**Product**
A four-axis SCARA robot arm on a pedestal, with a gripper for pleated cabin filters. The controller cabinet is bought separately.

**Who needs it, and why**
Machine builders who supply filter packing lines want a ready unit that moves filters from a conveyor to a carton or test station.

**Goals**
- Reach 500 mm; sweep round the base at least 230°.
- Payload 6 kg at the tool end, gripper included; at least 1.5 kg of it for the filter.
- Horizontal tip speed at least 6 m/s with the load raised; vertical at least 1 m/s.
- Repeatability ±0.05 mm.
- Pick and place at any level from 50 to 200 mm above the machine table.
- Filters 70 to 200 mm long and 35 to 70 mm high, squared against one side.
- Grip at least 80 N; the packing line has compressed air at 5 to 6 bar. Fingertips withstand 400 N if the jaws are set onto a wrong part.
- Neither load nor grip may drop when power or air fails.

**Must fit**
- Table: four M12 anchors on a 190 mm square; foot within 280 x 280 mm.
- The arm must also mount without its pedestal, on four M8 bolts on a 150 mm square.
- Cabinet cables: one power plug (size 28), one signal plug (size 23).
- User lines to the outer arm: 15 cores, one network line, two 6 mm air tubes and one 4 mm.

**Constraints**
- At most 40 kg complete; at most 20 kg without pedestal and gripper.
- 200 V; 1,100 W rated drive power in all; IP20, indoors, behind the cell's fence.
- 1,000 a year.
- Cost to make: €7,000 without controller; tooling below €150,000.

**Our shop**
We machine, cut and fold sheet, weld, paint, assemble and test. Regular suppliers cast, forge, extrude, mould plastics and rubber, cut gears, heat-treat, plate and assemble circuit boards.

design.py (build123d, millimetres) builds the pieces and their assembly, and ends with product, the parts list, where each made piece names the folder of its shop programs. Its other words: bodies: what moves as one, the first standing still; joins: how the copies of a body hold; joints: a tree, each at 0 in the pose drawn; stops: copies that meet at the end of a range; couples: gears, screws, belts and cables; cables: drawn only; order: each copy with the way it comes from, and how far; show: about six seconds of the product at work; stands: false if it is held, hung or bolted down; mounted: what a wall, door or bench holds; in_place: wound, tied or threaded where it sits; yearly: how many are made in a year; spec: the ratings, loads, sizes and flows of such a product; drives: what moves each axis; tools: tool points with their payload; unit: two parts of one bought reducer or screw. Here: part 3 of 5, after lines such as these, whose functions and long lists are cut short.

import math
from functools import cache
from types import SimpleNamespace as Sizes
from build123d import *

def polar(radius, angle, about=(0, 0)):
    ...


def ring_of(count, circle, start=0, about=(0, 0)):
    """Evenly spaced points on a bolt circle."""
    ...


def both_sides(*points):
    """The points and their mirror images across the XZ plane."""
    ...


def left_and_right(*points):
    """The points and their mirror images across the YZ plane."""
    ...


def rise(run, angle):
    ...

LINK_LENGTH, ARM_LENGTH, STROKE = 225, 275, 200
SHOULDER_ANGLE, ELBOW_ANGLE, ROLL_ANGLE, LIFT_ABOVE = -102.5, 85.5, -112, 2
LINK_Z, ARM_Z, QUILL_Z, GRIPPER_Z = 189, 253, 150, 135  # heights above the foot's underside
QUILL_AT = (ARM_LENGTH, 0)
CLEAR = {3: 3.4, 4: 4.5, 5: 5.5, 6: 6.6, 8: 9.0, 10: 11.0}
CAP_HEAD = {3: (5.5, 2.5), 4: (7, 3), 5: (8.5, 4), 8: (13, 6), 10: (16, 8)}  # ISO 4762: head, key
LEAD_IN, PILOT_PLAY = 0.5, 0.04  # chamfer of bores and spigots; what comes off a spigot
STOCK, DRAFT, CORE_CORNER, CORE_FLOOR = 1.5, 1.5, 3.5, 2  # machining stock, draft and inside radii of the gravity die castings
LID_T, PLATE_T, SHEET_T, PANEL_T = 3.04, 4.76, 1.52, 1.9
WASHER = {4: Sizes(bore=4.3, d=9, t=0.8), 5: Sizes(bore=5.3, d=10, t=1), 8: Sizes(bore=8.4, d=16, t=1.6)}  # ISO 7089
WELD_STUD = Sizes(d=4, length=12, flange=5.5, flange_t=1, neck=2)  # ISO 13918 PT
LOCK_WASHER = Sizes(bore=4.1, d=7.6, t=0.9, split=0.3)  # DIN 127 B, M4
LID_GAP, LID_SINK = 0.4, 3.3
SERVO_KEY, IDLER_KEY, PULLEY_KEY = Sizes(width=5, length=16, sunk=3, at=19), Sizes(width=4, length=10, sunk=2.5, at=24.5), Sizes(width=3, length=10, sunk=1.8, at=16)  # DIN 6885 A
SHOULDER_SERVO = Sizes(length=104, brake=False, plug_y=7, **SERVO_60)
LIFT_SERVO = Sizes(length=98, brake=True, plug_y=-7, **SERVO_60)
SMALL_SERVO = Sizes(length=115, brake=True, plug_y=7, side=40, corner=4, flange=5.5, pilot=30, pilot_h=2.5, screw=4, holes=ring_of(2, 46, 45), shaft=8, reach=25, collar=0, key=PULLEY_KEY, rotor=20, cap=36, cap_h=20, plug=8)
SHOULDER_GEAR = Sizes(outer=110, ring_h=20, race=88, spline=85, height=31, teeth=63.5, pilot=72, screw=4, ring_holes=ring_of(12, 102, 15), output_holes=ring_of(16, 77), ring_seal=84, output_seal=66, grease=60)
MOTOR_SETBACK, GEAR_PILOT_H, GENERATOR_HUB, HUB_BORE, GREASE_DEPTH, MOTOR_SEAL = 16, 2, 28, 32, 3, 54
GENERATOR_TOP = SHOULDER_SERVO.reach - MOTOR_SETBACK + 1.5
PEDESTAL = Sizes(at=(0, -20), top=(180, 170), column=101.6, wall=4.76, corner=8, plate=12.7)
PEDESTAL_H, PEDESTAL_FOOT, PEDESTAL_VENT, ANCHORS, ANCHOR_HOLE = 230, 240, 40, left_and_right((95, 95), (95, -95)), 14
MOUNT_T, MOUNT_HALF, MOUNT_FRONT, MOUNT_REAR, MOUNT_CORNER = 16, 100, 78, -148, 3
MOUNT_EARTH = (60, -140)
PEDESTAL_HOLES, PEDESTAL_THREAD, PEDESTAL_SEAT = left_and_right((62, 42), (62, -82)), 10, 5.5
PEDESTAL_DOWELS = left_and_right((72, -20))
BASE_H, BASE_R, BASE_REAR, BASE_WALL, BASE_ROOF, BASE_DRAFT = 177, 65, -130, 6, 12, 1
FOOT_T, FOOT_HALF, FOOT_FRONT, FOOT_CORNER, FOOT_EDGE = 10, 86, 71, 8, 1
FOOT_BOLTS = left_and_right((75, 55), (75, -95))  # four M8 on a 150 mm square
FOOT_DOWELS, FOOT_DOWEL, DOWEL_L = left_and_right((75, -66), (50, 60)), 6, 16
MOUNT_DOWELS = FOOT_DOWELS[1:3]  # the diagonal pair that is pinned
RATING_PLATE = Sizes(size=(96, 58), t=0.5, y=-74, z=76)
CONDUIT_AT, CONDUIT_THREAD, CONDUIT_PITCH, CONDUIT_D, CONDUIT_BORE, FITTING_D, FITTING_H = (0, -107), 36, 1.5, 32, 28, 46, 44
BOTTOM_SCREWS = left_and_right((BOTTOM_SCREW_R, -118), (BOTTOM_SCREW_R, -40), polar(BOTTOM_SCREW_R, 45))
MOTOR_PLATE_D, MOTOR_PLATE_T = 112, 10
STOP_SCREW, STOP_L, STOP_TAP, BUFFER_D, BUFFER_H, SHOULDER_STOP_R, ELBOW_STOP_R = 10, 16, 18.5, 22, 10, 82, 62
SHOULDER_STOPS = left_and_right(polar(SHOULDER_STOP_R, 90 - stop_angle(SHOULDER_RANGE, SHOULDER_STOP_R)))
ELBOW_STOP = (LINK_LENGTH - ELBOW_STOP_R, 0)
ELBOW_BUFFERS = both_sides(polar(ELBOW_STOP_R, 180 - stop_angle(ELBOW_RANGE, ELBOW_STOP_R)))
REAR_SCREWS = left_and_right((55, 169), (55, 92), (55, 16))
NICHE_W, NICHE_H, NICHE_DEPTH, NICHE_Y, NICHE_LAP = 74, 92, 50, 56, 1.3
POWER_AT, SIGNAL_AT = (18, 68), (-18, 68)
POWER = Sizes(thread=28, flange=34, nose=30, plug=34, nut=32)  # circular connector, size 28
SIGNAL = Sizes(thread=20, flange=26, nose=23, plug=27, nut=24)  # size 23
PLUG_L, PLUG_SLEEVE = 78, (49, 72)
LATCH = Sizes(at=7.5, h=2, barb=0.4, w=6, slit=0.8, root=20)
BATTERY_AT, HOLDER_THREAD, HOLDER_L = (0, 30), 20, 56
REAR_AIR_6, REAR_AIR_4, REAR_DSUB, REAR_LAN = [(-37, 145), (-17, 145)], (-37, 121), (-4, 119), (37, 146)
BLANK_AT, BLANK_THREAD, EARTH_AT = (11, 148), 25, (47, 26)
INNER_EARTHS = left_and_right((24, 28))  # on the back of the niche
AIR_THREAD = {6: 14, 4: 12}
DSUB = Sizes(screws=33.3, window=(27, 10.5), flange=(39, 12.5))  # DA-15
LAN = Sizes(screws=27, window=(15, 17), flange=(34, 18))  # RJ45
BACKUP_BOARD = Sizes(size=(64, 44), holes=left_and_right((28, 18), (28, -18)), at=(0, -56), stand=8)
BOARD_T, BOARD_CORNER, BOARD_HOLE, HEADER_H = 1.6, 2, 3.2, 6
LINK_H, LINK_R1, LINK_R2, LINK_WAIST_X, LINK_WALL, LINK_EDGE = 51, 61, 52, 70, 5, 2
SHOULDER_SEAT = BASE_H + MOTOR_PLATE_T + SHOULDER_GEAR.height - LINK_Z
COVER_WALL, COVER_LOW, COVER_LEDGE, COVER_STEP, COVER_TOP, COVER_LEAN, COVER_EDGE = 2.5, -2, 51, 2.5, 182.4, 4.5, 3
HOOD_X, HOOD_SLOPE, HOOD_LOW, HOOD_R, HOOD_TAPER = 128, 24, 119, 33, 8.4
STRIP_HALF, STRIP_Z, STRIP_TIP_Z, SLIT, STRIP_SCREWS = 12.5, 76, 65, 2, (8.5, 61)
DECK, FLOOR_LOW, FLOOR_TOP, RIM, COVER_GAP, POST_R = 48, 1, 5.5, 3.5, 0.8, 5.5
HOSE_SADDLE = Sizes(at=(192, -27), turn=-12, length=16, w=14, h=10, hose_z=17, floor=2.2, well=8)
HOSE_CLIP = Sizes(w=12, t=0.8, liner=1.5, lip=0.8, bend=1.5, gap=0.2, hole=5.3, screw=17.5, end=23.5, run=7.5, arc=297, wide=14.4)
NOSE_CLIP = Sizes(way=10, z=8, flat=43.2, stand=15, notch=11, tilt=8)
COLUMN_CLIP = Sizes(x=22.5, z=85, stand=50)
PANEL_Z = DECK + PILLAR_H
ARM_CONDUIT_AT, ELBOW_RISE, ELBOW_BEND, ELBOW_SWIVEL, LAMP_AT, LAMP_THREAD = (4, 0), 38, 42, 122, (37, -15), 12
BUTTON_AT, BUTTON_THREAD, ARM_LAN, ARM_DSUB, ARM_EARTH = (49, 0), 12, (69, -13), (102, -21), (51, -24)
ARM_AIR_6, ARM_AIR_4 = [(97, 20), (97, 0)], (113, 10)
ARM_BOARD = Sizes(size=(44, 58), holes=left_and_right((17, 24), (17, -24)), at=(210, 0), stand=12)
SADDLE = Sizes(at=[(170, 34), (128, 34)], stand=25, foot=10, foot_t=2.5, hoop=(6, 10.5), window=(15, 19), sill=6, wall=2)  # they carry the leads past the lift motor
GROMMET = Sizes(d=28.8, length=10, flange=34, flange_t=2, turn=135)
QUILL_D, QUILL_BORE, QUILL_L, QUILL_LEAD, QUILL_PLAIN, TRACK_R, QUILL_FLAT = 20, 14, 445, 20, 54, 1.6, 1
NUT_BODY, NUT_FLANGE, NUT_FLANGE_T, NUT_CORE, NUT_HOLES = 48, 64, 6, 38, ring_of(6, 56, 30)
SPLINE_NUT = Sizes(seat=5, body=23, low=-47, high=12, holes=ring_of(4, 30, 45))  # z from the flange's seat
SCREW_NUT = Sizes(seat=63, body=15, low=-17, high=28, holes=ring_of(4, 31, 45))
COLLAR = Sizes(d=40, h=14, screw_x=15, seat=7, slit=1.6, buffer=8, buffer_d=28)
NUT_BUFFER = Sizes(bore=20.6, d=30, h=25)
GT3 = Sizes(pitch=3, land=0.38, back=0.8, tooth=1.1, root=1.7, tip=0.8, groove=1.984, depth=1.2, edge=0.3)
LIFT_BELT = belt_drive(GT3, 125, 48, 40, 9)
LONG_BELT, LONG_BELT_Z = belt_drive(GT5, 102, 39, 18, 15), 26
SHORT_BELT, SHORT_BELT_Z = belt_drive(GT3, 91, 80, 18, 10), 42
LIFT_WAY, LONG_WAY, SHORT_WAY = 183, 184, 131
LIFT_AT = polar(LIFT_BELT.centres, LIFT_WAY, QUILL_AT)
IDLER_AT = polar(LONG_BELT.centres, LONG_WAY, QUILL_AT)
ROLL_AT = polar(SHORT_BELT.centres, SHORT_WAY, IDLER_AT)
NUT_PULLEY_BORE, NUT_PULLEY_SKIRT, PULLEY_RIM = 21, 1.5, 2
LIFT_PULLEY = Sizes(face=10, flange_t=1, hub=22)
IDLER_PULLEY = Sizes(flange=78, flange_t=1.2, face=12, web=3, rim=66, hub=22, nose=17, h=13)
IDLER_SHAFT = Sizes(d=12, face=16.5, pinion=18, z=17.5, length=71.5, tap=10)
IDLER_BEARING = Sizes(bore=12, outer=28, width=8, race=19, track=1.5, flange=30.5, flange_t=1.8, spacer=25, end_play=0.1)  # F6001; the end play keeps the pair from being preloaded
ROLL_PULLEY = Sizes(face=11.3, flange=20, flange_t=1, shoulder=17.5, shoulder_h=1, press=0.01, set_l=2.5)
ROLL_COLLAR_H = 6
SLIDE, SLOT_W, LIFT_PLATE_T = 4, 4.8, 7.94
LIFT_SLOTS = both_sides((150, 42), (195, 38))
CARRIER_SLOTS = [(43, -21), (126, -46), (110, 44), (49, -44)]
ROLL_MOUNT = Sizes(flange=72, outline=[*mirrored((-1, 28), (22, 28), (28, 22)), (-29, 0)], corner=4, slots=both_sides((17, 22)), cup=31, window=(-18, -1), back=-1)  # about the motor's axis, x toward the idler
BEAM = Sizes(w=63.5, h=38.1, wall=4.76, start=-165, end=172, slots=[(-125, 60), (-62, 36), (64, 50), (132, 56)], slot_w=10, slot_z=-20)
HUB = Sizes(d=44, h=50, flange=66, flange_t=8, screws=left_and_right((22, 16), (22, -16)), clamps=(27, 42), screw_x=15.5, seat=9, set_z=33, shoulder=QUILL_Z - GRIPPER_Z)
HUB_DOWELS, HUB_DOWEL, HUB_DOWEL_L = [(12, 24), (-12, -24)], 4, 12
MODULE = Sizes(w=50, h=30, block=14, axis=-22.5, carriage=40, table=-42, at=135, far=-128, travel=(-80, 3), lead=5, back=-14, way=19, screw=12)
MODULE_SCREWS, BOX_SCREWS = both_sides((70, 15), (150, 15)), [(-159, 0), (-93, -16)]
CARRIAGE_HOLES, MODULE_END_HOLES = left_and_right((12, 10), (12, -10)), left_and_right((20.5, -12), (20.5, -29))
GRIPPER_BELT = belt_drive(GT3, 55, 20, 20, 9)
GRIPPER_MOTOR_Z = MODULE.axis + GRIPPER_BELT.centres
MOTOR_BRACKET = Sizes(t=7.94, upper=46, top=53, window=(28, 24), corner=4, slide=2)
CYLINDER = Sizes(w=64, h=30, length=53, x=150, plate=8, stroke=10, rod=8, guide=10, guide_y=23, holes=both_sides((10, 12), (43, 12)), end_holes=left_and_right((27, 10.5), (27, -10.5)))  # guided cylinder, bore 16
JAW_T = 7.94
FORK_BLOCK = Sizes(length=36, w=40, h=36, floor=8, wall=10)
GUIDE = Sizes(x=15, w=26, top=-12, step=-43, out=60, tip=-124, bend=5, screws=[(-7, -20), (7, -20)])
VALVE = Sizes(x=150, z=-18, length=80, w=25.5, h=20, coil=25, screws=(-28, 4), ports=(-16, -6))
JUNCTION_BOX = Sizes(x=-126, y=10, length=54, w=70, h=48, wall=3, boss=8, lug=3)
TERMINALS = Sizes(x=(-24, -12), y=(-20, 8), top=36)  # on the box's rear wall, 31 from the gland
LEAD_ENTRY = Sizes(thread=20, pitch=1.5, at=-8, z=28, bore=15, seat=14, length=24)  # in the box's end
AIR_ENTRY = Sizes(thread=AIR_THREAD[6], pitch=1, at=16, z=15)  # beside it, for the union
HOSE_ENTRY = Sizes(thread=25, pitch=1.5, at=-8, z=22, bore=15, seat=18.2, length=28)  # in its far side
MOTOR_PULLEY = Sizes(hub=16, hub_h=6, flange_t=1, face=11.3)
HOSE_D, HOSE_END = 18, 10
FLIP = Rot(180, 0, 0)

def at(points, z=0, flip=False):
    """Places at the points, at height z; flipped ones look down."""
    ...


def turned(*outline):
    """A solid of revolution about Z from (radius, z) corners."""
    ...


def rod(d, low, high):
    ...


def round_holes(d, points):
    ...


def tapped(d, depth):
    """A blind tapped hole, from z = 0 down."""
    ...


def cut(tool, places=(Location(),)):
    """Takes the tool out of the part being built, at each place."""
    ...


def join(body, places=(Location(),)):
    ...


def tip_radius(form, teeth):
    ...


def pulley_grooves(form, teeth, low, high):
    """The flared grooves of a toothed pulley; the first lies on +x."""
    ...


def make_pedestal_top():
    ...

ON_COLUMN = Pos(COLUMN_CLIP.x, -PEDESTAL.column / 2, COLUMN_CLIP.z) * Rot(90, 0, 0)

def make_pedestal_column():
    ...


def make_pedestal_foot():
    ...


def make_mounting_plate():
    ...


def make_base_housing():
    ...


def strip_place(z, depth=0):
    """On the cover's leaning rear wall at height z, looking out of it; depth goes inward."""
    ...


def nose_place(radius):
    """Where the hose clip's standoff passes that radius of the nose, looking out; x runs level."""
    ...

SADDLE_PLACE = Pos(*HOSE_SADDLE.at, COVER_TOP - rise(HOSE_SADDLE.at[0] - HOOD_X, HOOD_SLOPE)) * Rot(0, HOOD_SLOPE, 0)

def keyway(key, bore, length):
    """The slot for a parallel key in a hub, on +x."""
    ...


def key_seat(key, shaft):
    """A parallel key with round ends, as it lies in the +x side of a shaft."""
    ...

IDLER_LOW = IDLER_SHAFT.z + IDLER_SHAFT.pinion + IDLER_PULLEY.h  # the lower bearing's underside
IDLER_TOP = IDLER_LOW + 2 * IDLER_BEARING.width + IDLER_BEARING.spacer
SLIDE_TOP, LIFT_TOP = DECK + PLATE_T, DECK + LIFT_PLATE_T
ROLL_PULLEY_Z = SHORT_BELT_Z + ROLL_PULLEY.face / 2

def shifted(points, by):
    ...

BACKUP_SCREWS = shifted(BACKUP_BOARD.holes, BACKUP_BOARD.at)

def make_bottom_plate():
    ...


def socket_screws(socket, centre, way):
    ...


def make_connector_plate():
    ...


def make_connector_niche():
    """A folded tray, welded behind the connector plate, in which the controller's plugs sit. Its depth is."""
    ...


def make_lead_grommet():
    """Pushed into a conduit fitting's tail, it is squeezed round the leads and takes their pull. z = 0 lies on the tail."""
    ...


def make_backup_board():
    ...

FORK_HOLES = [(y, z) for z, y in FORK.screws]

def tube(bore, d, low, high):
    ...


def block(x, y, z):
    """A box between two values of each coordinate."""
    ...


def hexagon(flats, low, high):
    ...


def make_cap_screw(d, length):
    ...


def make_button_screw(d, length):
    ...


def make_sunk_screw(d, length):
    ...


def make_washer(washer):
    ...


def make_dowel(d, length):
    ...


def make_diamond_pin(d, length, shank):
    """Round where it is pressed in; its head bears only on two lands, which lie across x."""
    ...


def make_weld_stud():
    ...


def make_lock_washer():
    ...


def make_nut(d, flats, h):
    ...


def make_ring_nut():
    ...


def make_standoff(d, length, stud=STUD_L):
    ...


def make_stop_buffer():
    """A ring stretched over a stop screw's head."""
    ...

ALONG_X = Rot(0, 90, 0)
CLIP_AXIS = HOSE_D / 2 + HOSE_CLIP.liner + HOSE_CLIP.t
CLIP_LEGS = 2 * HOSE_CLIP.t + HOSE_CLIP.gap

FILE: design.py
def make_clip_band():
    """Its lower leg lies on z = 0; the hose runs along y, and the screw is on +x."""
    p = HOSE_CLIP
    loop, bend, upper = CLIP_AXIS - p.t / 2, p.bend + p.t / 2, CLIP_LEGS - p.t / 2
    fall = math.degrees(math.asin((CLIP_AXIS - upper - bend) / (loop + bend)))
    knee = polar(loop + bend, fall)[0]
    with BuildPart() as band:
        with BuildLine(Plane.XZ) as path:
            Line((p.end, p.t / 2), (0, p.t / 2))
            CenterArc((0, CLIP_AXIS), loop, -90, -270 - fall)
            CenterArc((knee, upper + bend), bend, 180 - fall, 90 + fall)
            Line((knee, upper), (p.end, upper))
        with BuildSketch(Plane(origin=(p.end, 0, p.t / 2), x_dir=(0, 1, 0), z_dir=(-1, 0, 0))):
            Rectangle(p.w, p.t)
        sweep(path=path.line)
        cut(rod(p.hole, 0, CLIP_LEGS), [Pos(p.screw, 0)])
        fillet(band.edges().filter_by(Axis.Z).group_by(Axis.X)[-1], 0.4 * p.w)
    return band.part


def make_clip_liner():
    """A rubber channel over the band's edges."""
    p = HOSE_CLIP
    with BuildPart() as liner:
        with BuildSketch(Plane.YZ) as section:
            with Locations((0, -p.lip)):
                Rectangle(p.wide, p.lip + p.t + p.liner, align=(Align.CENTER, Align.MIN))
                Rectangle(p.w - 4, p.lip, align=(Align.CENTER, Align.MIN), mode=Mode.SUBTRACT)
            with Locations((0, p.t / 2)):
                Rectangle(p.w + 0.1, p.t + 0.1, mode=Mode.SUBTRACT)
        extrude(amount=p.run)
        revolve(section.sketch, axis=Axis((0, 0, CLIP_AXIS), (0, 1, 0)), revolution_arc=p.arc)
        split(bisect_by=Plane.XY)
    return liner.part


def make_locknut():
    """ISO 10511, M4."""
    with BuildPart() as nut:
        add(make_nut(4, 7, 3.2))
        add(turned((2, 3.2), (3.3, 3.2), (2.8, 5), (2, 5)))
    return nut.part


def make_rating_plate():
    with BuildPart() as plate:
        with BuildSketch():
            RectangleRounded(*RATING_PLATE.size, 2)
        extrude(amount=RATING_PLATE.t)
    return plate.part


RING_T = 0.8


def make_ring_terminal():
    with BuildPart() as terminal:
        add(block((0, 9), (-2, 2), (0, RING_T)))
        add(rod(8.5, 0, RING_T))
        cut(rod(4.3, 0, RING_T))
        join(tube(2.6, 4, 7.8, 16), [Pos(0, 0, 2) * Rot(0, 90, 0)])
    return terminal.part


def ball_track(bearing, play=0):
    r, mid, h = bearing.race / 2 + play, bearing.width / 2, bearing.track
    return [(r, mid - h), (r + h, mid), (r, mid + h)]


def make_bearing_outer_ring(b):
    r = b.race / 2 + 0.02
    foot = [(b.flange / 2, 0), (b.flange / 2, b.flange_t), (b.outer / 2, b.flange_t)] if b.flange else [(b.outer / 2, 0)]
    return turned((r, 0), *foot, (b.outer / 2, b.width), (r, b.width), *ball_track(b, 0.02)[::-1])


def make_bearing_inner_ring(b):
    return turned((b.bore / 2, 0), (b.race / 2, 0), *ball_track(b), (b.race / 2, b.width), (b.bore / 2, b.width))


def make_roll_collar():
    """Its set screw is on -x."""
    with BuildPart() as collar:
        add(tube(SMALL_SERVO.shaft, ROLL_PULLEY.flange, 0, ROLL_COLLAR_H))
        cut(rod(3, 0, ROLL_PULLEY.flange), [Pos(0, 0, ROLL_COLLAR_H / 2) * Rot(0, -90, 0)])
    return collar.part


def make_bearing_spacer():
    return tube(IDLER_BEARING.bore + 0.2, IDLER_PULLEY.nose, 0, IDLER_BEARING.spacer)


# ---------------------------------------------------------------- Bought drive units

PLAY = 0.03  # between the fixed and the moving part of a unit
PLUG_W, SHAFT_TAP = 14, 10


def servo_plugs(servo):
    """The middles of the plugs for power, encoder and, if it has one, brake."""
    stator_end = servo.cap_h - servo.length
    x, z = (servo.side + servo.plug) / 2, stator_end + PLUG_W / 2 + 2
    return [(x, servo.plug_y, z), ((servo.cap + servo.plug) / 2 - 1, -servo.plug_y, stator_end - PLUG_W / 2 - 1)] + [(x, -servo.plug_y, z)] * servo.brake


def rotor_outline(servo, play=0):
    r, low, high = servo.rotor / 2 + play, servo.cap_h - servo.length + 6 - play, -servo.flange - 2 + play
    journal = servo.shaft / 2 + (1.5 if servo.collar else 0) + play
    return [(0, low), (r, low), (r, high), (journal, high), (journal, servo.collar or servo.pilot_h)]


def make_servo_case(servo):
    """z = 0 is the flange's face; the plugs are on +x. A brake lies inside, between stator and encoder."""
    s, stator_end = servo, servo.cap_h - servo.length
    notch = 2 * (s.side / 2 - s.holes[0][0] + CAP_HEAD[s.screw][0] / 2 + 0.6)
    with BuildPart() as case:
        with BuildSketch():
            RectangleRounded(s.side, s.side, s.corner)
            round_holes(CLEAR[s.screw], s.holes)
        extrude(amount=-s.flange)
        with BuildSketch(Plane.XY.offset(-s.flange)):
            Rectangle(s.side, s.side)
            with GridLocations(s.side, s.side, 2, 2):
                RectangleRounded(notch, notch, s.corner - 1, mode=Mode.SUBTRACT)
        extrude(amount=stator_end + s.flange)
        add(turned((0, stator_end), (s.cap / 2, stator_end), (s.cap / 2, 2 - s.length), (s.cap / 2 - 2, -s.length), (0, -s.length)))
        add(rod(s.pilot - PILOT_PLAY / 2, 0, s.pilot_h))
        for x, y, z in servo_plugs(s):
            add(block((0, x + s.plug / 2), (y - PLUG_W / 3, y + PLUG_W / 3), (z - PLUG_W / 2, z + PLUG_W / 2)))
        outline = rotor_outline(s, PLAY)
        cut(turned(*outline, (0, outline[-1][1])))
    return case.part


def make_servo_rotor(servo):
    """Each shaft has a keyway, and the big ones a tapped end."""
    s, r = servo, (servo.shaft - PILOT_PLAY / 4) / 2
    with BuildPart() as rotor:
        add(turned(*rotor_outline(s), (r, s.collar or s.pilot_h + 0.1), (r, s.reach - LEAD_IN), (r - LEAD_IN, s.reach), (0, s.reach)))
        cut(key_seat(s.key, s.shaft))
        if s.collar:
            cut(tapped(5, SHAFT_TAP), [Pos(0, 0, s.reach)])
    return rotor.part


HAT_T, CUP_WALL, ROLLER = 3, 0.7, 2.5


def roller_race(gear, play=0):
    r, mid = gear.race / 2 + play, (gear.ring_h + HAT_T) / 2
    return [(r, mid - ROLLER), (r + ROLLER, mid), (r, mid + ROLLER)]


def make_flexspline(gear):
    """The hat-shaped flexspline with the bearing's outer ring; z = 0 is the face that is bolted down."""
    g, cup, race = gear, gear.teeth / 2, gear.race / 2 + PLAY
    with BuildPart() as part:
        add(turned((g.pilot / 2, 0), (g.outer / 2, 0), (g.outer / 2, g.ring_h - LEAD_IN), (g.outer / 2 - LEAD_IN, g.ring_h), (race, g.ring_h), *roller_race(g, PLAY)[::-1], (race, HAT_T),
                   (cup, HAT_T), (cup, g.height - 1), (cup - CUP_WALL, g.height - 1), (cup - CUP_WALL, HAT_T - CUP_WALL), (g.pilot / 2, HAT_T - CUP_WALL)))
        cut(rod(CLEAR[g.screw], 0, g.ring_h), at(g.ring_holes))
    return part.part


def make_circular_spline(gear):
    """With the bearing's inner ring, into which the output screws go."""
    g, low, r, teeth = gear, HAT_T + 0.5, (gear.spline - PILOT_PLAY / 2) / 2, gear.teeth / 2 + PLAY
    with BuildPart() as part:
        add(turned((teeth, low), (g.race / 2, low), *roller_race(g), (g.race / 2, g.ring_h), (r, g.ring_h), (r, g.height - LEAD_IN), (r - LEAD_IN, g.height), (teeth, g.height)))
        cut(rod(g.screw, low, g.ring_h), at(g.output_holes))
        cut(rod(CLEAR[g.screw], g.ring_h, g.height), at(g.output_holes))
    return part.part


def make_wave_generator(gear):
    # Its oval cam and flexible bearing are drawn round
    cam, hub, bore, low = gear.teeth / 2 - CUP_WALL - PLAY, GENERATOR_HUB / 2, SHOULDER_SERVO.shaft / 2, SHOULDER_SERVO.collar - MOTOR_SETBACK
    top, web = gear.height - 1.5, GENERATOR_TOP - 4
    with BuildPart() as part:
        add(turned((bore, low), (hub, low), (hub, web), (cam - 4, web), (cam - 4, gear.ring_h), (cam, gear.ring_h), (cam, top - LEAD_IN), (cam - LEAD_IN, top), (cam - 9, top), (cam - 9, GENERATOR_TOP), (bore, GENERATOR_TOP)))
        cut(keyway(SERVO_KEY, 2 * bore, GENERATOR_TOP - low), [Pos(0, 0, low)])
    return part.part


NUT_TAP = 11


def nut_race(nut, play=0):
    r, mid = NUT_CORE / 2 + play, -nut.body / 2
    return [(r, mid - ROLLER), (r + ROLLER, mid), (r, mid + ROLLER)]


def make_nut_flange(nut):
    """The outer ring of a nut's support bearing; z = 0 is the flange's seat."""
    r, bore = (NUT_BODY - PILOT_PLAY / 2) / 2, NUT_CORE / 2 + PLAY
    with BuildPart() as ring:
        add(turned((bore, -nut.body), (r - LEAD_IN, -nut.body), (r, LEAD_IN - nut.body), (r, 0), (NUT_FLANGE / 2, 0), (NUT_FLANGE / 2, NUT_FLANGE_T), (bore, NUT_FLANGE_T), *nut_race(nut, PLAY)[::-1]))
        cut(rod(CLEAR[4], 0, NUT_FLANGE_T), at(NUT_HOLES))
    return ring.part


def make_nut_core(nut, pulley_on_top):
    r, bore = NUT_CORE / 2 - PILOT_PLAY / 4, QUILL_D / 2 + PLAY
    with BuildPart() as core:
        add(turned((bore, nut.low), (r, nut.low), *nut_race(nut, -PILOT_PLAY / 4), (r, nut.high), (bore, nut.high)))
        cut(rod(4, -NUT_TAP, 0), at(nut.holes, nut.high) if pulley_on_top else at(nut.holes, nut.low, flip=True))
    return core.part


def make_quill():
    """The hollow shaft, with the screw's track and four spline tracks, which all run out at the top; z = 0 is its tool end."""
    r, track = QUILL_D / 2, QUILL_D / 2 + TRACK_R / 2
    with BuildPart() as turn:
        with BuildLine() as path:
            Helix(QUILL_LEAD, QUILL_LEAD, track)
        with BuildSketch(Plane.XZ):
            with Locations((track, 0)):
                Circle(TRACK_R)
        sweep(path=path.line, is_frenet=True)
    with BuildPart() as quill:
        add(turned((QUILL_BORE / 2, 0), (r - LEAD_IN, 0), (r, LEAD_IN), (r, QUILL_L - LEAD_IN), (r - LEAD_IN, QUILL_L), (QUILL_BORE / 2, QUILL_L)))
        for k in range(math.ceil((QUILL_L - QUILL_PLAIN) / QUILL_LEAD)):
            cut(turn.part, [Pos(0, 0, QUILL_PLAIN + k * QUILL_LEAD - TRACK_R) * Rot(0, 0, 20)])
        cut(rod(2 * TRACK_R, QUILL_PLAIN, QUILL_L), at(ring_of(4, QUILL_D + 1.2 * TRACK_R, 45)))
        flat = HUB.set_z - HUB.shoulder
        cut(block((-r, r), (r - QUILL_FLAT, r), (flat - 5, flat + 5)))
    return quill.part


def make_lift_pulley():
    """z = 0 is the motor's flange; the end washer clamps it against the shaft's collar."""
    p, s, tip = LIFT_PULLEY, LIFT_SERVO, tip_radius(GT3, LIFT_BELT.second)
    low, end, rim = s.collar + p.flange_t, MOTOR_SETBACK + GENERATOR_TOP, tip + PULLEY_RIM
    high = low + p.face
    with BuildPart() as pulley:
        add(turned((s.shaft / 2, s.collar), (rim, s.collar), (rim, low), (tip, low), (tip, high), (rim, high), (rim, high + p.flange_t), (p.hub / 2, high + p.flange_t), (p.hub / 2, end), (s.shaft / 2, end)))
        cut(pulley_grooves(GT3, LIFT_BELT.second, low, high))
        cut(keyway(s.key, s.shaft, end))
    return pulley.part


PULLEY_MIDDLE = MOTOR_PULLEY.hub_h + MOTOR_PULLEY.flange_t + MOTOR_PULLEY.face / 2


def make_motor_pulley(teeth):
    """z = 0 is the end of its hub. The key on +x drives it, and the set screw on +y keeps it in place."""
    p, tip, bore = MOTOR_PULLEY, tip_radius(GT3, teeth), SMALL_SERVO.shaft / 2
    low, high, rim = p.hub_h + p.flange_t, p.hub_h + p.flange_t + p.face, tip + PULLEY_RIM
    with BuildPart() as pulley:
        add(turned((bore, 0), (p.hub / 2, 0), (p.hub / 2, p.hub_h), (rim, p.hub_h), (rim, low), (tip, low), (tip, high), (rim, high), (rim, high + p.flange_t), (bore, high + p.flange_t)))
        cut(pulley_grooves(GT3, teeth, low, high))
        cut(keyway(PULLEY_KEY, 2 * bore, high + p.flange_t))
        cut(rod(3, 0, p.hub), [Pos(0, 0, p.hub_h / 2) * Rot(-90, 0, 0)])
    return pulley.part


def belt_run(drive):
    return drive.centres * math.cos(drive.lean)


def belt_point(drive, s, out):
    """The point s along the pitch line, clockwise from where it leaves the first pulley, and out from it."""
    d, run, small_arc = drive, belt_run(drive), drive.r2 * (math.pi - 2 * drive.lean)
    s %= d.teeth * d.form.pitch
    start = math.pi / 2 - d.lean
    if s < run:
        return polar(s, -math.degrees(d.lean), polar(d.r1 + out, math.degrees(start)))
    if s < run + small_arc:
        return polar(d.r2 + out, math.degrees(start - (s - run) / d.r2), (d.centres, 0))
    if s < 2 * run + small_arc:
        return polar(run + small_arc - s, math.degrees(d.lean), polar(d.r2 + out, -math.degrees(start), (d.centres, 0)))
    return polar(d.r1 + out, -math.degrees(start + (s - 2 * run - small_arc) / d.r1))


def first_tooth(drive, angle):
    """Where the belt's teeth begin if the first pulley stands at that angle to the line of centres."""
    return drive.r1 * (math.pi / 2 - drive.lean - math.radians(angle))


def second_angle(drive, angle):
    """The angle at which the second pulley then meshes, near 0."""
    return math.degrees(math.pi / 2 - drive.lean - (first_tooth(drive, angle) - belt_run(drive)) / drive.r2) % (360 / drive.second)


def make_belt(drive, angle):
    d, form = drive, drive.form
    land, tip = 0.06 - form.land, -form.land - form.tooth
    tooth = [(-form.root / 2, land), (-form.tip / 2, tip), (form.tip / 2, tip), (form.root / 2, land)]
    with BuildPart() as belt:
        with BuildSketch():
            with BuildLine():
                (x1, y1), (x2, y2) = belt_point(d, 0, form.back), belt_point(d, belt_run(d), form.back)
                Line((x1, y1), (x2, y2))
                ThreePointArc((x2, y2), (d.centres + d.r2 + form.back, 0), (x2, -y2))
                Line((x2, -y2), (x1, -y1))
                ThreePointArc((x1, -y1), (-d.r1 - form.back, 0), (x1, y1))
            make_face()
            Polygon(*[belt_point(d, first_tooth(d, angle) - k * form.pitch - s, out) for k in range(d.teeth) for s, out in tooth], align=None, mode=Mode.SUBTRACT)
        extrude(amount=d.width / 2, both=True)
    return belt.part


# ---------------------------------------------------------------- Fittings and sockets; z = 0 lies on the panel

FITTING_THREAD_L, CONDUIT_SEAT, SPIGOT_H, FITTING_FLANGE = 12, 20, 8, 6


def conduit_mouth(top, length, deep):
    """The sleeve that grips the corrugated conduit, as (radius, z) corners."""
    r, grip = FITTING_D / 2, CONDUIT_D / 2 + 0.2
    return [(r, top - length), (r, top - 6), (r - 4, top), (grip, top), (grip, top - deep), (CONDUIT_BORE / 2, top - deep)]


def fitting_foot():
    return [(CONDUIT_BORE / 2, -FITTING_THREAD_L), (CONDUIT_THREAD / 2, -FITTING_THREAD_L), (CONDUIT_THREAD / 2, 0), (FITTING_D / 2, 0), (FITTING_D / 2, FITTING_FLANGE)]

def make_conduit_gland():
    r = FITTING_D / 2
    return turned(*fitting_foot(), (r, FITTING_FLANGE + 4), (r - 1.5, FITTING_FLANGE + 6), *conduit_mouth(FITTING_H, 28, CONDUIT_SEAT))


def make_conduit_socket():
    r, top = CONDUIT_THREAD / 2, FITTING_FLANGE + SPIGOT_H
    return turned(*fitting_foot(), (r, FITTING_FLANGE), (r, top), (CONDUIT_BORE / 2, top))


KNEE = Pos(0, 0, ELBOW_RISE) * Rot(0, ELBOW_BEND, 0)  # the middle of the elbow's ball, looking out of its mouth
KNEE_R, KNEE_ROOM, KNEE_RUN, MOUTH_L, MOUTH_SEAT, KNEE_RIB = 24.5, 17, 12, 25, 12, 2


def make_conduit_elbow():
    """It swivels on its socket and leans toward +x."""
    r, bore, spigot, top = FITTING_D / 2 - 2, CONDUIT_BORE / 2, CONDUIT_THREAD / 2, FITTING_FLANGE + SPIGOT_H
    mouth = conduit_mouth(MOUTH_L, MOUTH_L, MOUTH_SEAT)
    with BuildPart() as elbow:
        add(rod(2 * r, FITTING_FLANGE, ELBOW_RISE))
        join(turned((0, 0), *mouth[:3], (0, MOUTH_L)), [KNEE])
        add(rod(FITTING_D, FITTING_FLANGE, top))  # the collar that clips onto the socket
        join(rod(2 * (KNEE_R + KNEE_RIB), -KNEE_RIB, KNEE_RIB), [Pos(0, 0, ELBOW_RISE) * Rot(0, ELBOW_BEND / 2, 0)])  # the seam of its two halves
        with Locations((0, 0, ELBOW_RISE)):
            Sphere(KNEE_R)
            Sphere(KNEE_ROOM, mode=Mode.SUBTRACT)
        cut(turned((0, 0), (spigot, 0), (spigot, top), (bore, top), (bore, ELBOW_RISE), (0, ELBOW_RISE)))
        cut(turned((0, MOUTH_L), *mouth[3:], (bore, 0), (0, 0)), [KNEE])
    return elbow.part


BARREL_L, UNION_NOSE, TUBE_SEAT = 17, 8, 9


def make_lamp():
    with BuildPart() as lamp:
        add(turned((0, -BARREL_L), (LAMP_THREAD / 2, -BARREL_L), (LAMP_THREAD / 2, 0), (7.5, 0), (7.5, 17), (0, 17)))
        fillet(lamp.edges().sort_by(Axis.Z)[-1], 6)
    return lamp.part


def make_button():
    r = BUTTON_THREAD / 2
    return turned((0, -BARREL_L), (r, -BARREL_L), (r, 0), (r + 1, 0), (r + 1, 1.5), (r - 1.5, 2), (r - 1.5, 4), (0, 4))


def collar_sleeve(d):
    """The barbed end by which a release collar stays in its union."""
    return [(d / 2 + 1.6, 0), (d / 2 + 1.6, 2), (d / 2 + 1, 2)]


def make_air_union(d):
    """A bulkhead union that takes a tube of diameter d at each end."""
    r = AIR_THREAD[d] / 2
    with BuildPart() as union:
        add(hexagon(2 * r + 2, 0, 4))
        add(rod(2 * r, -BARREL_L, 0))
        add(rod(2 * r - 2, 4, UNION_NOSE))
        cut(turned((0, -BARREL_L), (d / 2 + 0.1, -BARREL_L), (d / 2 + 0.1, TUBE_SEAT - BARREL_L), (d / 2 - 1, TUBE_SEAT - BARREL_L), (d / 2 - 1, 0), *collar_sleeve(d), (d / 2 + 1, UNION_NOSE), (0, UNION_NOSE)))
    return union.part


def make_release_collar(d):
    r = AIR_THREAD[d] / 2 - 1
    return turned((d / 2 + 0.1, 0), *collar_sleeve(d), (d / 2 + 1, UNION_NOSE + 1), (r, UNION_NOSE + 1), (r, UNION_NOSE + 3), (d / 2 + 0.1, UNION_NOSE + 3))


SOCKET_FLANGE_T, SOCKET_DEPTH = 4, 14


def make_user_socket(socket):
    """Its flange lies behind the panel, at z = 0."""
    length, width = socket.window
    with BuildPart() as body:
        with BuildSketch():
            RectangleRounded(*socket.flange, 2)
            round_holes(3, socket_screws(socket, (0, 0), 0))
        extrude(amount=-SOCKET_FLANGE_T)
        with BuildSketch(Plane.XY.offset(-SOCKET_DEPTH)):
            RectangleRounded(length - 0.6, width - 0.6, 1.5)
        extrude(amount=SOCKET_DEPTH + (6 if socket is DSUB else 2))
        with BuildSketch(Plane.XY.offset(2 if socket is DSUB else -8)):
            RectangleRounded(length - 3, width - 3, 1)
        extrude(amount=12, mode=Mode.SUBTRACT)
    return body.part


def make_blanking_plug():
    r = BLANK_THREAD / 2
    return turned((r - 2, -7), (r, -7), (r, 0), (16, 0), (16, 1), (15, 2), (0, 2), (0, 0), (r - 2, 0))


SOCKET_NOSE, SOCKET_FLANGE = 14, 3


def latch_barb(size):
    """(radius, z) corners of the plug's barbs and of the socket's groove, from the panel outward."""
    nose, low, top = size.nose / 2, LATCH.at - LATCH.h / 2, LATCH.at + LATCH.h / 2
    return [(nose, low), (nose - LATCH.barb, low + 2 * LATCH.barb), (nose - LATCH.barb, top - LATCH.barb), (nose, top)]


def make_round_socket(size):
    r, flange, nose = size.thread / 2, size.flange / 2, size.nose / 2
    return turned((0, -BARREL_L), (r, -BARREL_L), (r, 0), (flange, 0), (flange, SOCKET_FLANGE), (nose, SOCKET_FLANGE), *latch_barb(size),
                  (nose, SOCKET_NOSE - 2 * LEAD_IN), (nose - LEAD_IN, SOCKET_NOSE), (0, SOCKET_NOSE))


def make_round_plug(size):
    """Drawn as it sits on its socket, with a latch on each side."""
    r, nose, low, (near, far) = size.plug / 2, size.nose / 2, SOCKET_FLANGE + 2, PLUG_SLEEVE
    grips = [corner for z in range(far - 16, far - 2, 5) for corner in ((r, z), (r - 0.8, z + 1), (r, z + 2))]
    with BuildPart() as plug:
        # Its key, its contacts and the sleeve's way to the latches are not drawn
        add(turned((nose, low), (r, low), (r, 24), (nose, 26), (nose, near - 1), (r, near), *grips, (r, far), (r - 6, PLUG_L), (0, PLUG_L), (0, SOCKET_NOSE), (nose, SOCKET_NOSE)))
        add(turned(*latch_barb(size)) & block((-LATCH.w / 2, LATCH.w / 2), (-r, r), (low, SOCKET_NOSE)))
        cut(block((-LATCH.slit / 2, LATCH.slit / 2), (-r, r), (low, LATCH.root)), at(left_and_right(((LATCH.w + LATCH.slit) / 2, 0))))
        cut(tube(size.nose - 2 * LATCH.slit, size.nose, SOCKET_NOSE, LATCH.root) & block((-LATCH.w / 2, LATCH.w / 2), (-r, r), (low, LATCH.root)))
    return plug.part


CELL_D, CELL_L, CAP_THREAD, CAP_L = 14.5, 50.5, 16, 5


def make_cell_holder():
    r, floor = HOLDER_THREAD / 2, SOCKET_FLANGE - CAP_L - CELL_L
    return turned((0, -HOLDER_L), (r - 1, -HOLDER_L), (r - 1, -10), (r, -10), (r, 0), (12, 0), (12, SOCKET_FLANGE), (CAP_THREAD / 2, SOCKET_FLANGE), (CAP_THREAD / 2, SOCKET_FLANGE - CAP_L - 2),
                  (CELL_D / 2 + 0.2, SOCKET_FLANGE - CAP_L - 2), (CELL_D / 2 + 0.2, floor), (0, floor))


def make_cell_cap():
    with BuildPart() as cap:
        add(turned((0, -CAP_L), (CAP_THREAD / 2, -CAP_L), (CAP_THREAD / 2, 0), (10, 0), (10, 6), (9, 7), (0, 7)))
        cut(block((-6, 6), (-0.8, 0.8), (5, 7)))
    return cap.part


def make_cell():
    return turned((0, 0), (CELL_D / 2, 0), (CELL_D / 2, CELL_L - 1), (2.5, CELL_L - 1), (2.5, CELL_L), (0, CELL_L))


# ---------------------------------------------------------------- Bought units of the gripper, in the gripper's coordinates

MODULE_TOP, MODULE_LOW = -BEAM.wall, -BEAM.wall - MODULE.h
MODULE_RUN = (BEAM.start + MODULE.block, BEAM.end - MODULE.block)
CARRIAGE_TAP, END_TAP = 9, 10


def guide_ribs(x, play=0):
    """The ball tracks between the rail and a carriage."""
    return block(x, (-MODULE.way - 2 - play, MODULE.way + 2 + play), (MODULE.axis - 6 - play, MODULE.axis - 2 + play))


def make_slide_rail():
    m = MODULE
    with BuildPart() as rail:
        add(block((BEAM.start, BEAM.end), (-m.w / 2, m.w / 2), (MODULE_LOW, MODULE_TOP)))
        cut(block(MODULE_RUN, (-m.way - PLAY, m.way + PLAY), (MODULE_LOW, m.back)))
        cut(guide_ribs(MODULE_RUN, PLAY))
        cut(rod(SMALL_SERVO.shaft + PLAY, BEAM.start + 4, BEAM.end), [Pos(0, 0, m.axis) * ALONG_X])
        cut(rod(5, m.back, MODULE_TOP), at(HUB.screws))
        cut(rod(4, m.back, MODULE_TOP), at(MODULE_SCREWS + BOX_SCREWS))
        cut(rod(4, -END_TAP, 0), [Pos(BEAM.end, y, z) * ALONG_X for y, z in MODULE_END_HOLES])
    return rail.part


def make_slide_screw():
    """Along z, with z = 0 at the rail's motor end."""
    r, end = MODULE.screw / 2, (SMALL_SERVO.shaft - PILOT_PLAY / 4) / 2
    far, near = MODULE_RUN[0] - BEAM.end + PLAY, MODULE_RUN[1] - BEAM.end - PLAY
    with BuildPart() as screw:
        add(turned((0, far - 9), (end, far - 9), (end, far), (r, far), (r, near), (end, near), (end, SMALL_SERVO.reach), (0, SMALL_SERVO.reach)))
        cut(key_seat(PULLEY_KEY, SMALL_SERVO.shaft))
    return screw.part


def make_slide_carriage():
    m, ends = MODULE, (-MODULE.carriage / 2, MODULE.carriage / 2)
    with BuildPart() as carriage:
        add(block(ends, (-m.way, m.way), (m.table, m.back - 0.5)))
        add(guide_ribs(ends))
        cut(rod(m.screw + 2 * PLAY, *ends), [Pos(0, 0, m.axis) * ALONG_X])
        cut(rod(4, m.table, m.table + CARRIAGE_TAP), at(CARRIAGE_HOLES))
    return carriage.part


PISTON_D, PISTON_L, PISTON_AT, PLATE_GAP, CYLINDER_PORTS = 16, 8, 44, 2, both_sides((0, 12))
CYLINDER_Z = MODULE.table - JAW_T - CYLINDER.h / 2


def make_cylinder_body():
    """x = 0 is the face from which the rods come, z = 0 their plane."""
    c = CYLINDER
    with BuildPart() as body:
        with BuildSketch(Plane.YZ):
            RectangleRounded(c.w, c.h, 2)
            with Locations(*left_and_right((5, c.h / 2), (19, c.h / 2), (5, -c.h / 2), (19, -c.h / 2))):  # grooves for switches
                Rectangle(3, 5, mode=Mode.SUBTRACT)
            round_holes(c.guide + 2 * PLAY, left_and_right((c.guide_y, 0)))
        extrude(amount=c.length)
        cut(rod(c.rod + 2 * PLAY, 0, PISTON_AT), [ALONG_X])
        cut(rod(PISTON_D + 2 * PLAY, PISTON_AT - PISTON_L - c.stroke, PISTON_AT), [ALONG_X])
        cut(rod(PISTON_D - 2, c.length - 2, c.length), [ALONG_X])  # the sunk end cover
        cut(rod(CLEAR[4], -c.h / 2, c.h / 2), at(c.holes))
        cut(rod(5, -5, 0), [Pos(c.length, y, z) * ALONG_X for z, y in CYLINDER_PORTS])
        cut(rod(4, -END_TAP, 0), [Pos(c.length, y, z) * ALONG_X for y, z in c.end_holes])
    return body.part


def make_cylinder_slide():
    c = CYLINDER
    with BuildPart() as slide:
        add(block((-PLATE_GAP - c.plate, -PLATE_GAP), (1 - c.w / 2, c.w / 2 - 1), (2.5 - c.h / 2, c.h / 2 - 2.5)))
        join(rod(c.rod, -PLATE_GAP, PISTON_AT), [ALONG_X])
        join(rod(PISTON_D, PISTON_AT - PISTON_L, PISTON_AT), [ALONG_X])
        join(rod(c.guide, -PLATE_GAP, c.length - 4), [Pos(0, side * c.guide_y) * ALONG_X for side in (1, -1)])
        cut(rod(4, -PLATE_GAP - c.plate, -PLATE_GAP), [Pos(0, y, z - CYLINDER_Z) * ALONG_X for y, z in FORK_HOLES])
    return slide.part


THROTTLE_AXIS, THROTTLE_ARM = 10, 16


def make_throttle():
    """An elbow speed controller; its tube leaves along +x."""
    with BuildPart() as throttle:
        add(turned((0, -4), (2.5, -4), (2.5, 0), (4.8, 0), (4.8, 16), (1.5, 16), (1.5, 20), (3, 20), (3, 25), (0, 25)))
        join(tube(4.2, 9, 3, THROTTLE_ARM), [Pos(0, 0, THROTTLE_AXIS) * ALONG_X])
    return throttle.part


def make_valve_body():
    """z = 0 lies on the beam's flank."""
    v = VALVE
    with BuildPart() as body:
        add(block((-v.length / 2, v.length / 2 - v.coil), (-v.h / 2, v.h / 2), (0, v.w)))
        cut(rod(CLEAR[3], 0, v.w), at([(x, 0) for x in v.screws]))
        join(tube(4.2, 8, v.w, v.w + 7), at([(x, 0) for x in v.ports]))
        join(tube(6.2, 10, v.h / 2, v.h / 2 + 8), [Pos(sum(v.ports) / 2, 0, v.w / 2) * Rot(90, 0, 0)])
    return body.part


def make_valve_coil():
    v = VALVE
    with BuildPart() as coil:
        add(block((v.length / 2 - v.coil, v.length / 2), (-v.h / 2 - 1, v.h / 2 + 1), (1, v.w + 1)))
        fillet(coil.edges().filter_by(Axis.X), 3)
        add(block((v.length / 2 - v.coil + 4, v.length / 2 - 4), (-v.h / 2 - 12, 0), (5, v.w - 3)))
    return coil.part


ENTRIES = [*[(entry, Pos(JUNCTION_BOX.length / 2, entry.at, entry.z) * ALONG_X) for entry in (LEAD_ENTRY, AIR_ENTRY)],
           (HOSE_ENTRY, Pos(HOSE_ENTRY.at, JUNCTION_BOX.y + JUNCTION_BOX.w / 2, HOSE_ENTRY.z) * Rot(-90, 0, 0))]


def make_junction_box():
    """Its three entries are tapped in bosses. The hose's cores end on the terminals, and its air tube in the union."""
    j, middle = JUNCTION_BOX, Plane.XY.shift_origin((0, JUNCTION_BOX.y, 0))
    with BuildPart() as box:
        with BuildSketch(middle):
            RectangleRounded(j.length, j.w, 3)
        extrude(amount=j.h)
        with BuildSketch(middle.offset(j.wall)):
            RectangleRounded(j.length - 2 * j.wall, j.w - 2 * j.wall, 1)
        extrude(amount=j.h - 2 * j.wall, mode=Mode.SUBTRACT)
        with BuildSketch(middle.offset(j.h - 8)):  # the lid's seam
            RectangleRounded(j.length + 1, j.w + 1, 3)
            RectangleRounded(j.length - 1, j.w - 1, 2.5, mode=Mode.SUBTRACT)
        extrude(amount=0.6, mode=Mode.SUBTRACT)
        add(block(TERMINALS.x, TERMINALS.y, (j.wall, TERMINALS.top)))
        lugs = shifted(BOX_SCREWS, (-j.x, 0))
        with BuildSketch():
            with Locations(*[(x - math.copysign(3, x), y) for x, y in lugs]):
                SlotCenterToCenter(6, 11)
            round_holes(CLEAR[4], lugs)
        extrude(amount=j.lug)
        for entry, place in ENTRIES:
            join(rod(entry.thread + 2 * j.wall, -j.boss, -j.wall), [place])
            cut(rod(entry.thread, -j.boss, 0), [place])
    return box.part


def make_gland(entry):
    e, r, body = entry, entry.thread / 2, 0.6 * entry.thread
    return turned((e.bore / 2, -JUNCTION_BOX.boss), (r, -JUNCTION_BOX.boss), (r, 0), (body, 0), (body, 4), (r + 0.5, 4), (r + 0.5, 7), (body, 7), (body, e.length - 5), (e.seat / 2 + 1, e.length),
                  (e.seat / 2, e.length), (e.seat / 2, HOSE_END), (e.bore / 2, HOSE_END - 1))


# ---------------------------------------------------------------- Where everything stands


def on(frame, points, z=0, flip=False):
    return [frame * place for place in at(points, z, flip)]


def up(z):
    return Pos(0, 0, z)


def spin(angle):
    return Rot(0, 0, angle)


def radial(radius, z):
    """Looking out from the Z axis toward +x."""
    return Pos(radius, 0, z) * ALONG_X


def keyed(key, shaft):
    """A key in its seat."""
    return radial(shaft / 2 - key.sunk, key.at)


def pinned(frame, pair, z, flip=False):
    """The places of a dowel and of its diamond pin, with x along the line between them."""
    (x0, y0), (x1, y1) = pair
    return [place * spin(math.degrees(math.atan2(y1 - y0, x1 - x0))) * (FLIP if flip else Location()) for place in on(frame, pair, z)]


ACROSS = Location(Plane.YZ)
MOUNT = up(PEDESTAL_H)
BASE = MOUNT * up(MOUNT_T)
FOOT_PINS = [pinned(MOUNT, PEDESTAL_DOWELS, -DOWEL_L / 2), pinned(BASE, MOUNT_DOWELS, -DOWEL_L / 2)]
BOTTOM_PLATE = BASE * up(LID_SINK - LID_T)
BACKUP = BASE * Pos(*BACKUP_BOARD.at, LID_SINK + BACKUP_BOARD.stand) * spin(180)
REAR = BASE * Pos(0, BASE_REAR, 0) * Rot(90, 0, 0)
REAR_FACE = REAR * up(SHEET_T)
NICHE_BACK, NICHE_FLOOR = REAR * up(-NICHE_DEPTH), REAR_FACE * up(-NICHE_DEPTH)
HOLDER = NICHE_FLOOR * Pos(*BATTERY_AT)
EARTH_STUDS = [REAR_FACE * Pos(*EARTH_AT), *[NICHE_BACK * Pos(*centre) * spin(90) * FLIP for centre in INNER_EARTHS]]
GLAND = BASE * Pos(*CONDUIT_AT, BASE_H)
BASE_FLANK = BASE * Pos(BASE_R - rise(RATING_PLATE.z + STOCK, BASE_DRAFT), RATING_PLATE.y, RATING_PLATE.z) * Rot(0, -BASE_DRAFT, 0) * ACROSS
SHOULDER = BASE * up(BASE_H + MOTOR_PLATE_T)
SHOULDER_MOTOR = SHOULDER * up(-MOTOR_SETBACK) * spin(-90)

LINK = BASE * up(LINK_Z) * spin(90 + SHOULDER_ANGLE)
SHOULDER_OUTPUT = LINK * up(SHOULDER_SEAT - SHOULDER_GEAR.height)
ELBOW_OUTPUT = LINK * Pos(LINK_LENGTH, 0, ARM_Z - LINK_Z) * FLIP

ARM = LINK * Pos(LINK_LENGTH, 0, ARM_Z - LINK_Z) * spin(ELBOW_ANGLE)
ELBOW = ARM * FLIP
ELBOW_MOTOR = ELBOW * up(-MOTOR_SETBACK)
BUFFERS = on(LINK, [(SHOULDER_STOP_R, 0)], flip=True) + on(ARM, ELBOW_BUFFERS, flip=True)
TIP = ARM * Pos(*QUILL_AT)
PANEL_BACK, PANEL_FACE = ARM * up(PANEL_Z), ARM * up(PANEL_Z + PANEL_T)
SWIVEL = PANEL_FACE * Pos(*ARM_CONDUIT_AT) * spin(ELBOW_SWIVEL)
EARTH_LUGS = [*[stud * up(WELD_STUD.flange_t) for stud in EARTH_STUDS], PANEL_BACK * Pos(*ARM_EARTH) * spin(-150) * FLIP, BASE * Pos(*MOUNT_EARTH) * spin(-10)]
ARCH_WAY = 15.5  # the plane of the conduit's arch
GROMMETS = [GLAND * up(-FITTING_THREAD_L) * spin(GROMMET.turn), SWIVEL * up(-FITTING_THREAD_L) * spin(ARCH_WAY - GROMMET.turn)]
STRIP = [ARM * strip_place(STRIP_SCREWS[1]) * Pos(0, side * STRIP_SCREWS[0]) for side in (1, -1)]
STRIP_DEPTH = (COVER_WALL + 0.1) * math.cos(math.radians(COVER_LEAN)) + PANEL_T
ARM_PCB = ARM * Pos(*ARM_BOARD.at, LIFT_TOP + ARM_BOARD.stand) * spin(180)
SADDLES = on(ARM, SADDLE.at, LIFT_TOP + SADDLE.stand)
ON_HOOD = ARM * SADDLE_PLACE * spin(HOSE_SADDLE.turn)
UNDER_HOOD = ON_HOOD * up(-COVER_WALL * math.cos(math.radians(HOOD_SLOPE)) - rise(COVER_WALL, HOOD_SLOPE / 2) * math.sin(math.radians(HOOD_SLOPE))) * FLIP
CLIP_FEET = [Pos(*PEDESTAL.at, PEDESTAL.plate) * ON_COLUMN, ARM * nose_place(NOSE_CLIP.flat)]
CLIP_SEATS = [CLIP_FEET[0] * up(COLUMN_CLIP.stand) * spin(180), CLIP_FEET[1] * up(NOSE_CLIP.stand) * spin(NOSE_CLIP.tilt)]
CLIPS = [seat * Pos(-HOSE_CLIP.screw, 0) for seat in CLIP_SEATS]
ARCH = [("base", 0, FITTING_H, 0), ("base", -35, 130, -33), ("base", -78, 245, 0), ("link", -12, 355, 56), ("link", 85, 382, 94)]  # the conduit's way: along, up, lean
ARCH_PLACES = [(body, GLAND * spin(ARCH_WAY) * Pos(x, 0, z) * Rot(0, lean, 0)) for body, x, z, lean in ARCH]
CONDUIT_TIES = [(body, place * spin(turn)) for (body, place), turn in zip(ARCH_PLACES[2:], (-65, -50, -45))]

# Each pulley stands at the angle at which it meshes with its belt
IDLER_ANGLE = LONG_WAY + second_angle(LONG_BELT, ROLL_ANGLE - LONG_WAY)
SPLINE, SCREW = TIP * up(SPLINE_NUT.seat), TIP * up(SCREW_NUT.seat)
SPLINE_DRIVE = SPLINE * spin(ROLL_ANGLE) * up(SPLINE_NUT.high)
SCREW_DRIVE = SCREW * spin(LIFT_WAY) * up(SCREW_NUT.low) * FLIP
LIFT = ARM * Pos(*LIFT_AT, DECK)
LIFT_MOTOR = LIFT * up(LIFT_PLATE_T) * spin(90) * FLIP
LIFT_TURN = LIFT * up(LIFT_PLATE_T) * spin(LIFT_WAY + second_angle(LIFT_BELT, 0)) * FLIP
BIG_MOTORS, BIG_ROTORS = [SHOULDER_MOTOR, ELBOW_MOTOR, LIFT_MOTOR], [SHOULDER_MOTOR, ELBOW_MOTOR, LIFT_TURN]
CARRIER = ARM * Pos(*IDLER_AT, DECK)
IDLER = ARM * Pos(*IDLER_AT) * spin(IDLER_ANGLE)
IDLER_BEARINGS = [IDLER * up(IDLER_LOW), IDLER * up(IDLER_TOP) * FLIP]
ROLL_PLATE = ARM * Pos(*ROLL_AT, SLIDE_TOP) * spin(SHORT_WAY - 180)
ROLL_MOTOR = ROLL_PLATE * up(PLATE_T) * spin(45) * FLIP
ROLL_TURN = ARM * Pos(*ROLL_AT, SLIDE_TOP + PLATE_T) * spin(SHORT_WAY + second_angle(SHORT_BELT, IDLER_ANGLE - SHORT_WAY)) * FLIP
ROLL_WHEEL = ROLL_TURN * up(SLIDE_TOP + PLATE_T - ROLL_PULLEY_Z)
END_WASHERS = [rotor * up(MOTOR_SETBACK + GENERATOR_TOP) for rotor in BIG_ROTORS]
IDLER_ENDS = [IDLER * up(IDLER_TOP), IDLER * up(IDLER_SHAFT.z) * FLIP]
SLIDE_SCREWS = on(ARM, LIFT_SLOTS, LIFT_TOP) + on(ARM, CARRIER_SLOTS, SLIDE_TOP) + on(ROLL_PLATE, ROLL_MOUNT.slots, PLATE_T)

QUILL = TIP * up(QUILL_Z - ARM_Z) * spin(ROLL_ANGLE)
LOWER_STOP = ARM_Z + SPLINE_NUT.seat + SPLINE_NUT.low - LIFT_ABOVE - QUILL_Z  # the buffers' faces along the shaft
UPPER_STOP = ARM_Z + SCREW_NUT.seat + SCREW_NUT.high + NUT_BUFFER.h + STROKE - LIFT_ABOVE - QUILL_Z
COLLAR_BUFFERS = [QUILL * up(LOWER_STOP - COLLAR.buffer), QUILL * up(UPPER_STOP)]
COLLARS = [QUILL * up(LOWER_STOP - COLLAR.buffer - COLLAR.h), QUILL * up(UPPER_STOP + COLLAR.buffer)]
TOWARD_Y = Rot(-90, 0, 0)

GRIPPER = TIP * up(GRIPPER_Z - ARM_Z) * spin(ROLL_ANGLE)
HUB_PINS = pinned(GRIPPER, HUB_DOWELS, HUB.flange_t, flip=True)
BEAM_END = GRIPPER * Pos(BEAM.end, 0) * ACROSS
WIDTH_SCREW = BEAM_END * Pos(0, MODULE.axis) * spin(90)
WIDTH_MOTOR = BEAM_END * Pos(0, GRIPPER_MOTOR_Z) * spin(90)
WIDTH_TURN = WIDTH_MOTOR * spin(second_angle(GRIPPER_BELT, 0))
WIDTH_WHEELS = [place * up(MOTOR_BRACKET.t + 0.5) for place in (WIDTH_SCREW, WIDTH_TURN)]
NEAR, FAR = GRIPPER * Pos(MODULE.at, 0), GRIPPER * Pos(MODULE.far, 0)
AIR_CYLINDER = GRIPPER * Pos(CYLINDER.x, 0, CYLINDER_Z)
THROTTLES = [AIR_CYLINDER * Pos(CYLINDER.length, y, z) * ALONG_X * spin(125) for z, y in CYLINDER_PORTS]
FINGERS = [GRIPPER * Pos(CYLINDER.x - PLATE_GAP - CYLINDER.plate - JAW_T, 0) * ACROSS, FAR * Pos(FORK_BLOCK.length / 2 + FORK_BLOCK.wall, 0) * ACROSS]
SIDE_GUIDE = GRIPPER * Pos(GUIDE.x, 0) * spin(-90)
AIR_VALVE = GRIPPER * Pos(VALVE.x, BEAM.w / 2, VALVE.z) * TOWARD_Y
COILS = [AIR_VALVE, AIR_VALVE * Pos(-VALVE.coil, 0, VALVE.w + 2) * Rot(0, 180, 0)]
BOX = GRIPPER * Pos(JUNCTION_BOX.x, 0)
CABLE_GLAND, BOX_UNION, HOSE_GLAND = [BOX * place for _, place in ENTRIES]

SMALL_MOTORS, SMALL_ROTORS = [ROLL_MOTOR, WIDTH_MOTOR], [ROLL_TURN, WIDTH_TURN]
UNIONS_6, UNIONS_4 = on(REAR_FACE, REAR_AIR_6) + on(PANEL_FACE, ARM_AIR_6) + [BOX_UNION], on(REAR_FACE, [REAR_AIR_4]) + on(PANEL_FACE, [ARM_AIR_4])
DSUBS = [REAR * Pos(*REAR_DSUB), PANEL_BACK * Pos(*ARM_DSUB)]
LANS = [REAR * Pos(*REAR_LAN) * spin(90), PANEL_BACK * Pos(*ARM_LAN) * spin(90)]
JACK_POSTS, SOCKET_SCREWS = [[p for place, t in zip(places, (SHEET_T, PANEL_T)) for p in on(place, socket_screws(socket, (0, 0), 0), t)] for socket, places in ((DSUB, DSUBS), (LAN, LANS))]

if __name__ == "__main__":
    assembly = Compound(children=[
        # Pedestal and base
        Pos(*PEDESTAL.at) * make_pedestal_foot(),  # Pedestal foot-1
        Pos(*PEDESTAL.at, PEDESTAL.plate) * make_pedestal_column(),  # Pedestal column-1
        up(PEDESTAL_H - PEDESTAL.plate) * make_pedestal_top(),  # Pedestal top-1
        MOUNT * make_mounting_plate(),  # Mounting plate-1
        *[p * make_cap_screw(10, 16) for p in on(MOUNT, PEDESTAL_HOLES, PEDESTAL_SEAT)],  # Pedestal screw
        *[p * make_dowel(FOOT_DOWEL, DOWEL_L) for p, _ in FOOT_PINS],  # Foot dowel
        *[p * make_diamond_pin(FOOT_DOWEL, DOWEL_L, DOWEL_L / 2) for _, p in FOOT_PINS],  # Foot diamond pin
        BASE * make_base_housing(),  # Base housing-1
        BASE_FLANK * make_rating_plate(),  # Rating plate-1
        *[p * make_washer(WASHER[8]) for p in on(BASE, FOOT_BOLTS, FOOT_T)],  # Foot washer
        *[p * make_cap_screw(8, 25) for p in on(BASE, FOOT_BOLTS, FOOT_T + WASHER[8].t)],  # Foot bolt
        BOTTOM_PLATE * make_bottom_plate(),  # Bottom plate-1
        *[p * make_sunk_screw(3, 8) for p in on(BOTTOM_PLATE, BOTTOM_SCREWS, flip=True)],  # Bottom screw
        *[p * make_sunk_screw(3, 6) for p in on(BOTTOM_PLATE, BACKUP_SCREWS, flip=True)],  # Spacer screw
        *[p * make_standoff(3, BACKUP_BOARD.stand, 0) for p in on(BASE, BACKUP_SCREWS, LID_SINK)],  # Board spacer
        BACKUP * make_backup_board(),  # Backup board-1
        *[p * make_button_screw(3, 6) for p in on(BACKUP, BACKUP_BOARD.holes, BOARD_T) + on(ARM_PCB, ARM_BOARD.holes, BOARD_T)],  # Board screw
        GLAND * make_conduit_gland(),  # Conduit gland-1
        *[p * make_lead_grommet() for p in GROMMETS],  # Lead grommet
        *[p * make_cap_screw(STOP_SCREW, STOP_L) for p in on(BASE, SHOULDER_STOPS, BASE_H) + on(LINK, [ELBOW_STOP], LINK_H) + BUFFERS],  # Stop screw
        *[p * make_stop_buffer() for p in BUFFERS],  # Stop buffer
        # Connector plate and user panel
        REAR * make_connector_plate(),  # Connector plate-1
        NICHE_BACK * Pos(0, NICHE_Y) * make_connector_niche(),  # Connector niche-1
        *[p * make_button_screw(4, 8) for p in on(REAR_FACE, REAR_SCREWS)],  # Connector plate screw
        NICHE_FLOOR * Pos(*POWER_AT) * make_round_socket(POWER),  # Power socket-1
        NICHE_FLOOR * Pos(*SIGNAL_AT) * make_round_socket(SIGNAL),  # Signal socket-1
        NICHE_FLOOR * Pos(*POWER_AT) * make_round_plug(POWER),  # Power plug-1
        NICHE_FLOOR * Pos(*SIGNAL_AT) * make_round_plug(SIGNAL),  # Signal plug-1
        HOLDER * make_cell_holder(),  # Cell holder-1
        HOLDER * up(SOCKET_FLANGE - CAP_L - CELL_L) * make_cell(),  # Backup cell-1
        HOLDER * up(SOCKET_FLANGE) * make_cell_cap(),  # Cell holder cap-1
        NICHE_BACK * Pos(*POWER_AT) * FLIP * make_nut(POWER.thread, POWER.nut, 4),  # Panel nut M28-1
        *[p * make_nut(SIGNAL.thread, SIGNAL.nut, 4) for p in on(NICHE_BACK, [SIGNAL_AT, BATTERY_AT], flip=True)],  # Panel nut M20
        REAR_FACE * Pos(*BLANK_AT) * make_blanking_plug(),  # Blanking plug-1
        REAR * Pos(*BLANK_AT) * FLIP * make_ring_nut(),  # Ring nut-1
        *[p * make_weld_stud() for p in EARTH_STUDS],  # Earth stud
        *[p * make_button_screw(4, 8) for p in (PANEL_FACE * Pos(*ARM_EARTH), EARTH_LUGS[4] * up(RING_T + LOCK_WASHER.t))],  # Earth screw
        *[p * make_ring_terminal() for p in EARTH_LUGS],  # Earth terminal
        *[p * up(RING_T) * make_lock_washer() for p in EARTH_LUGS],  # Earth washer
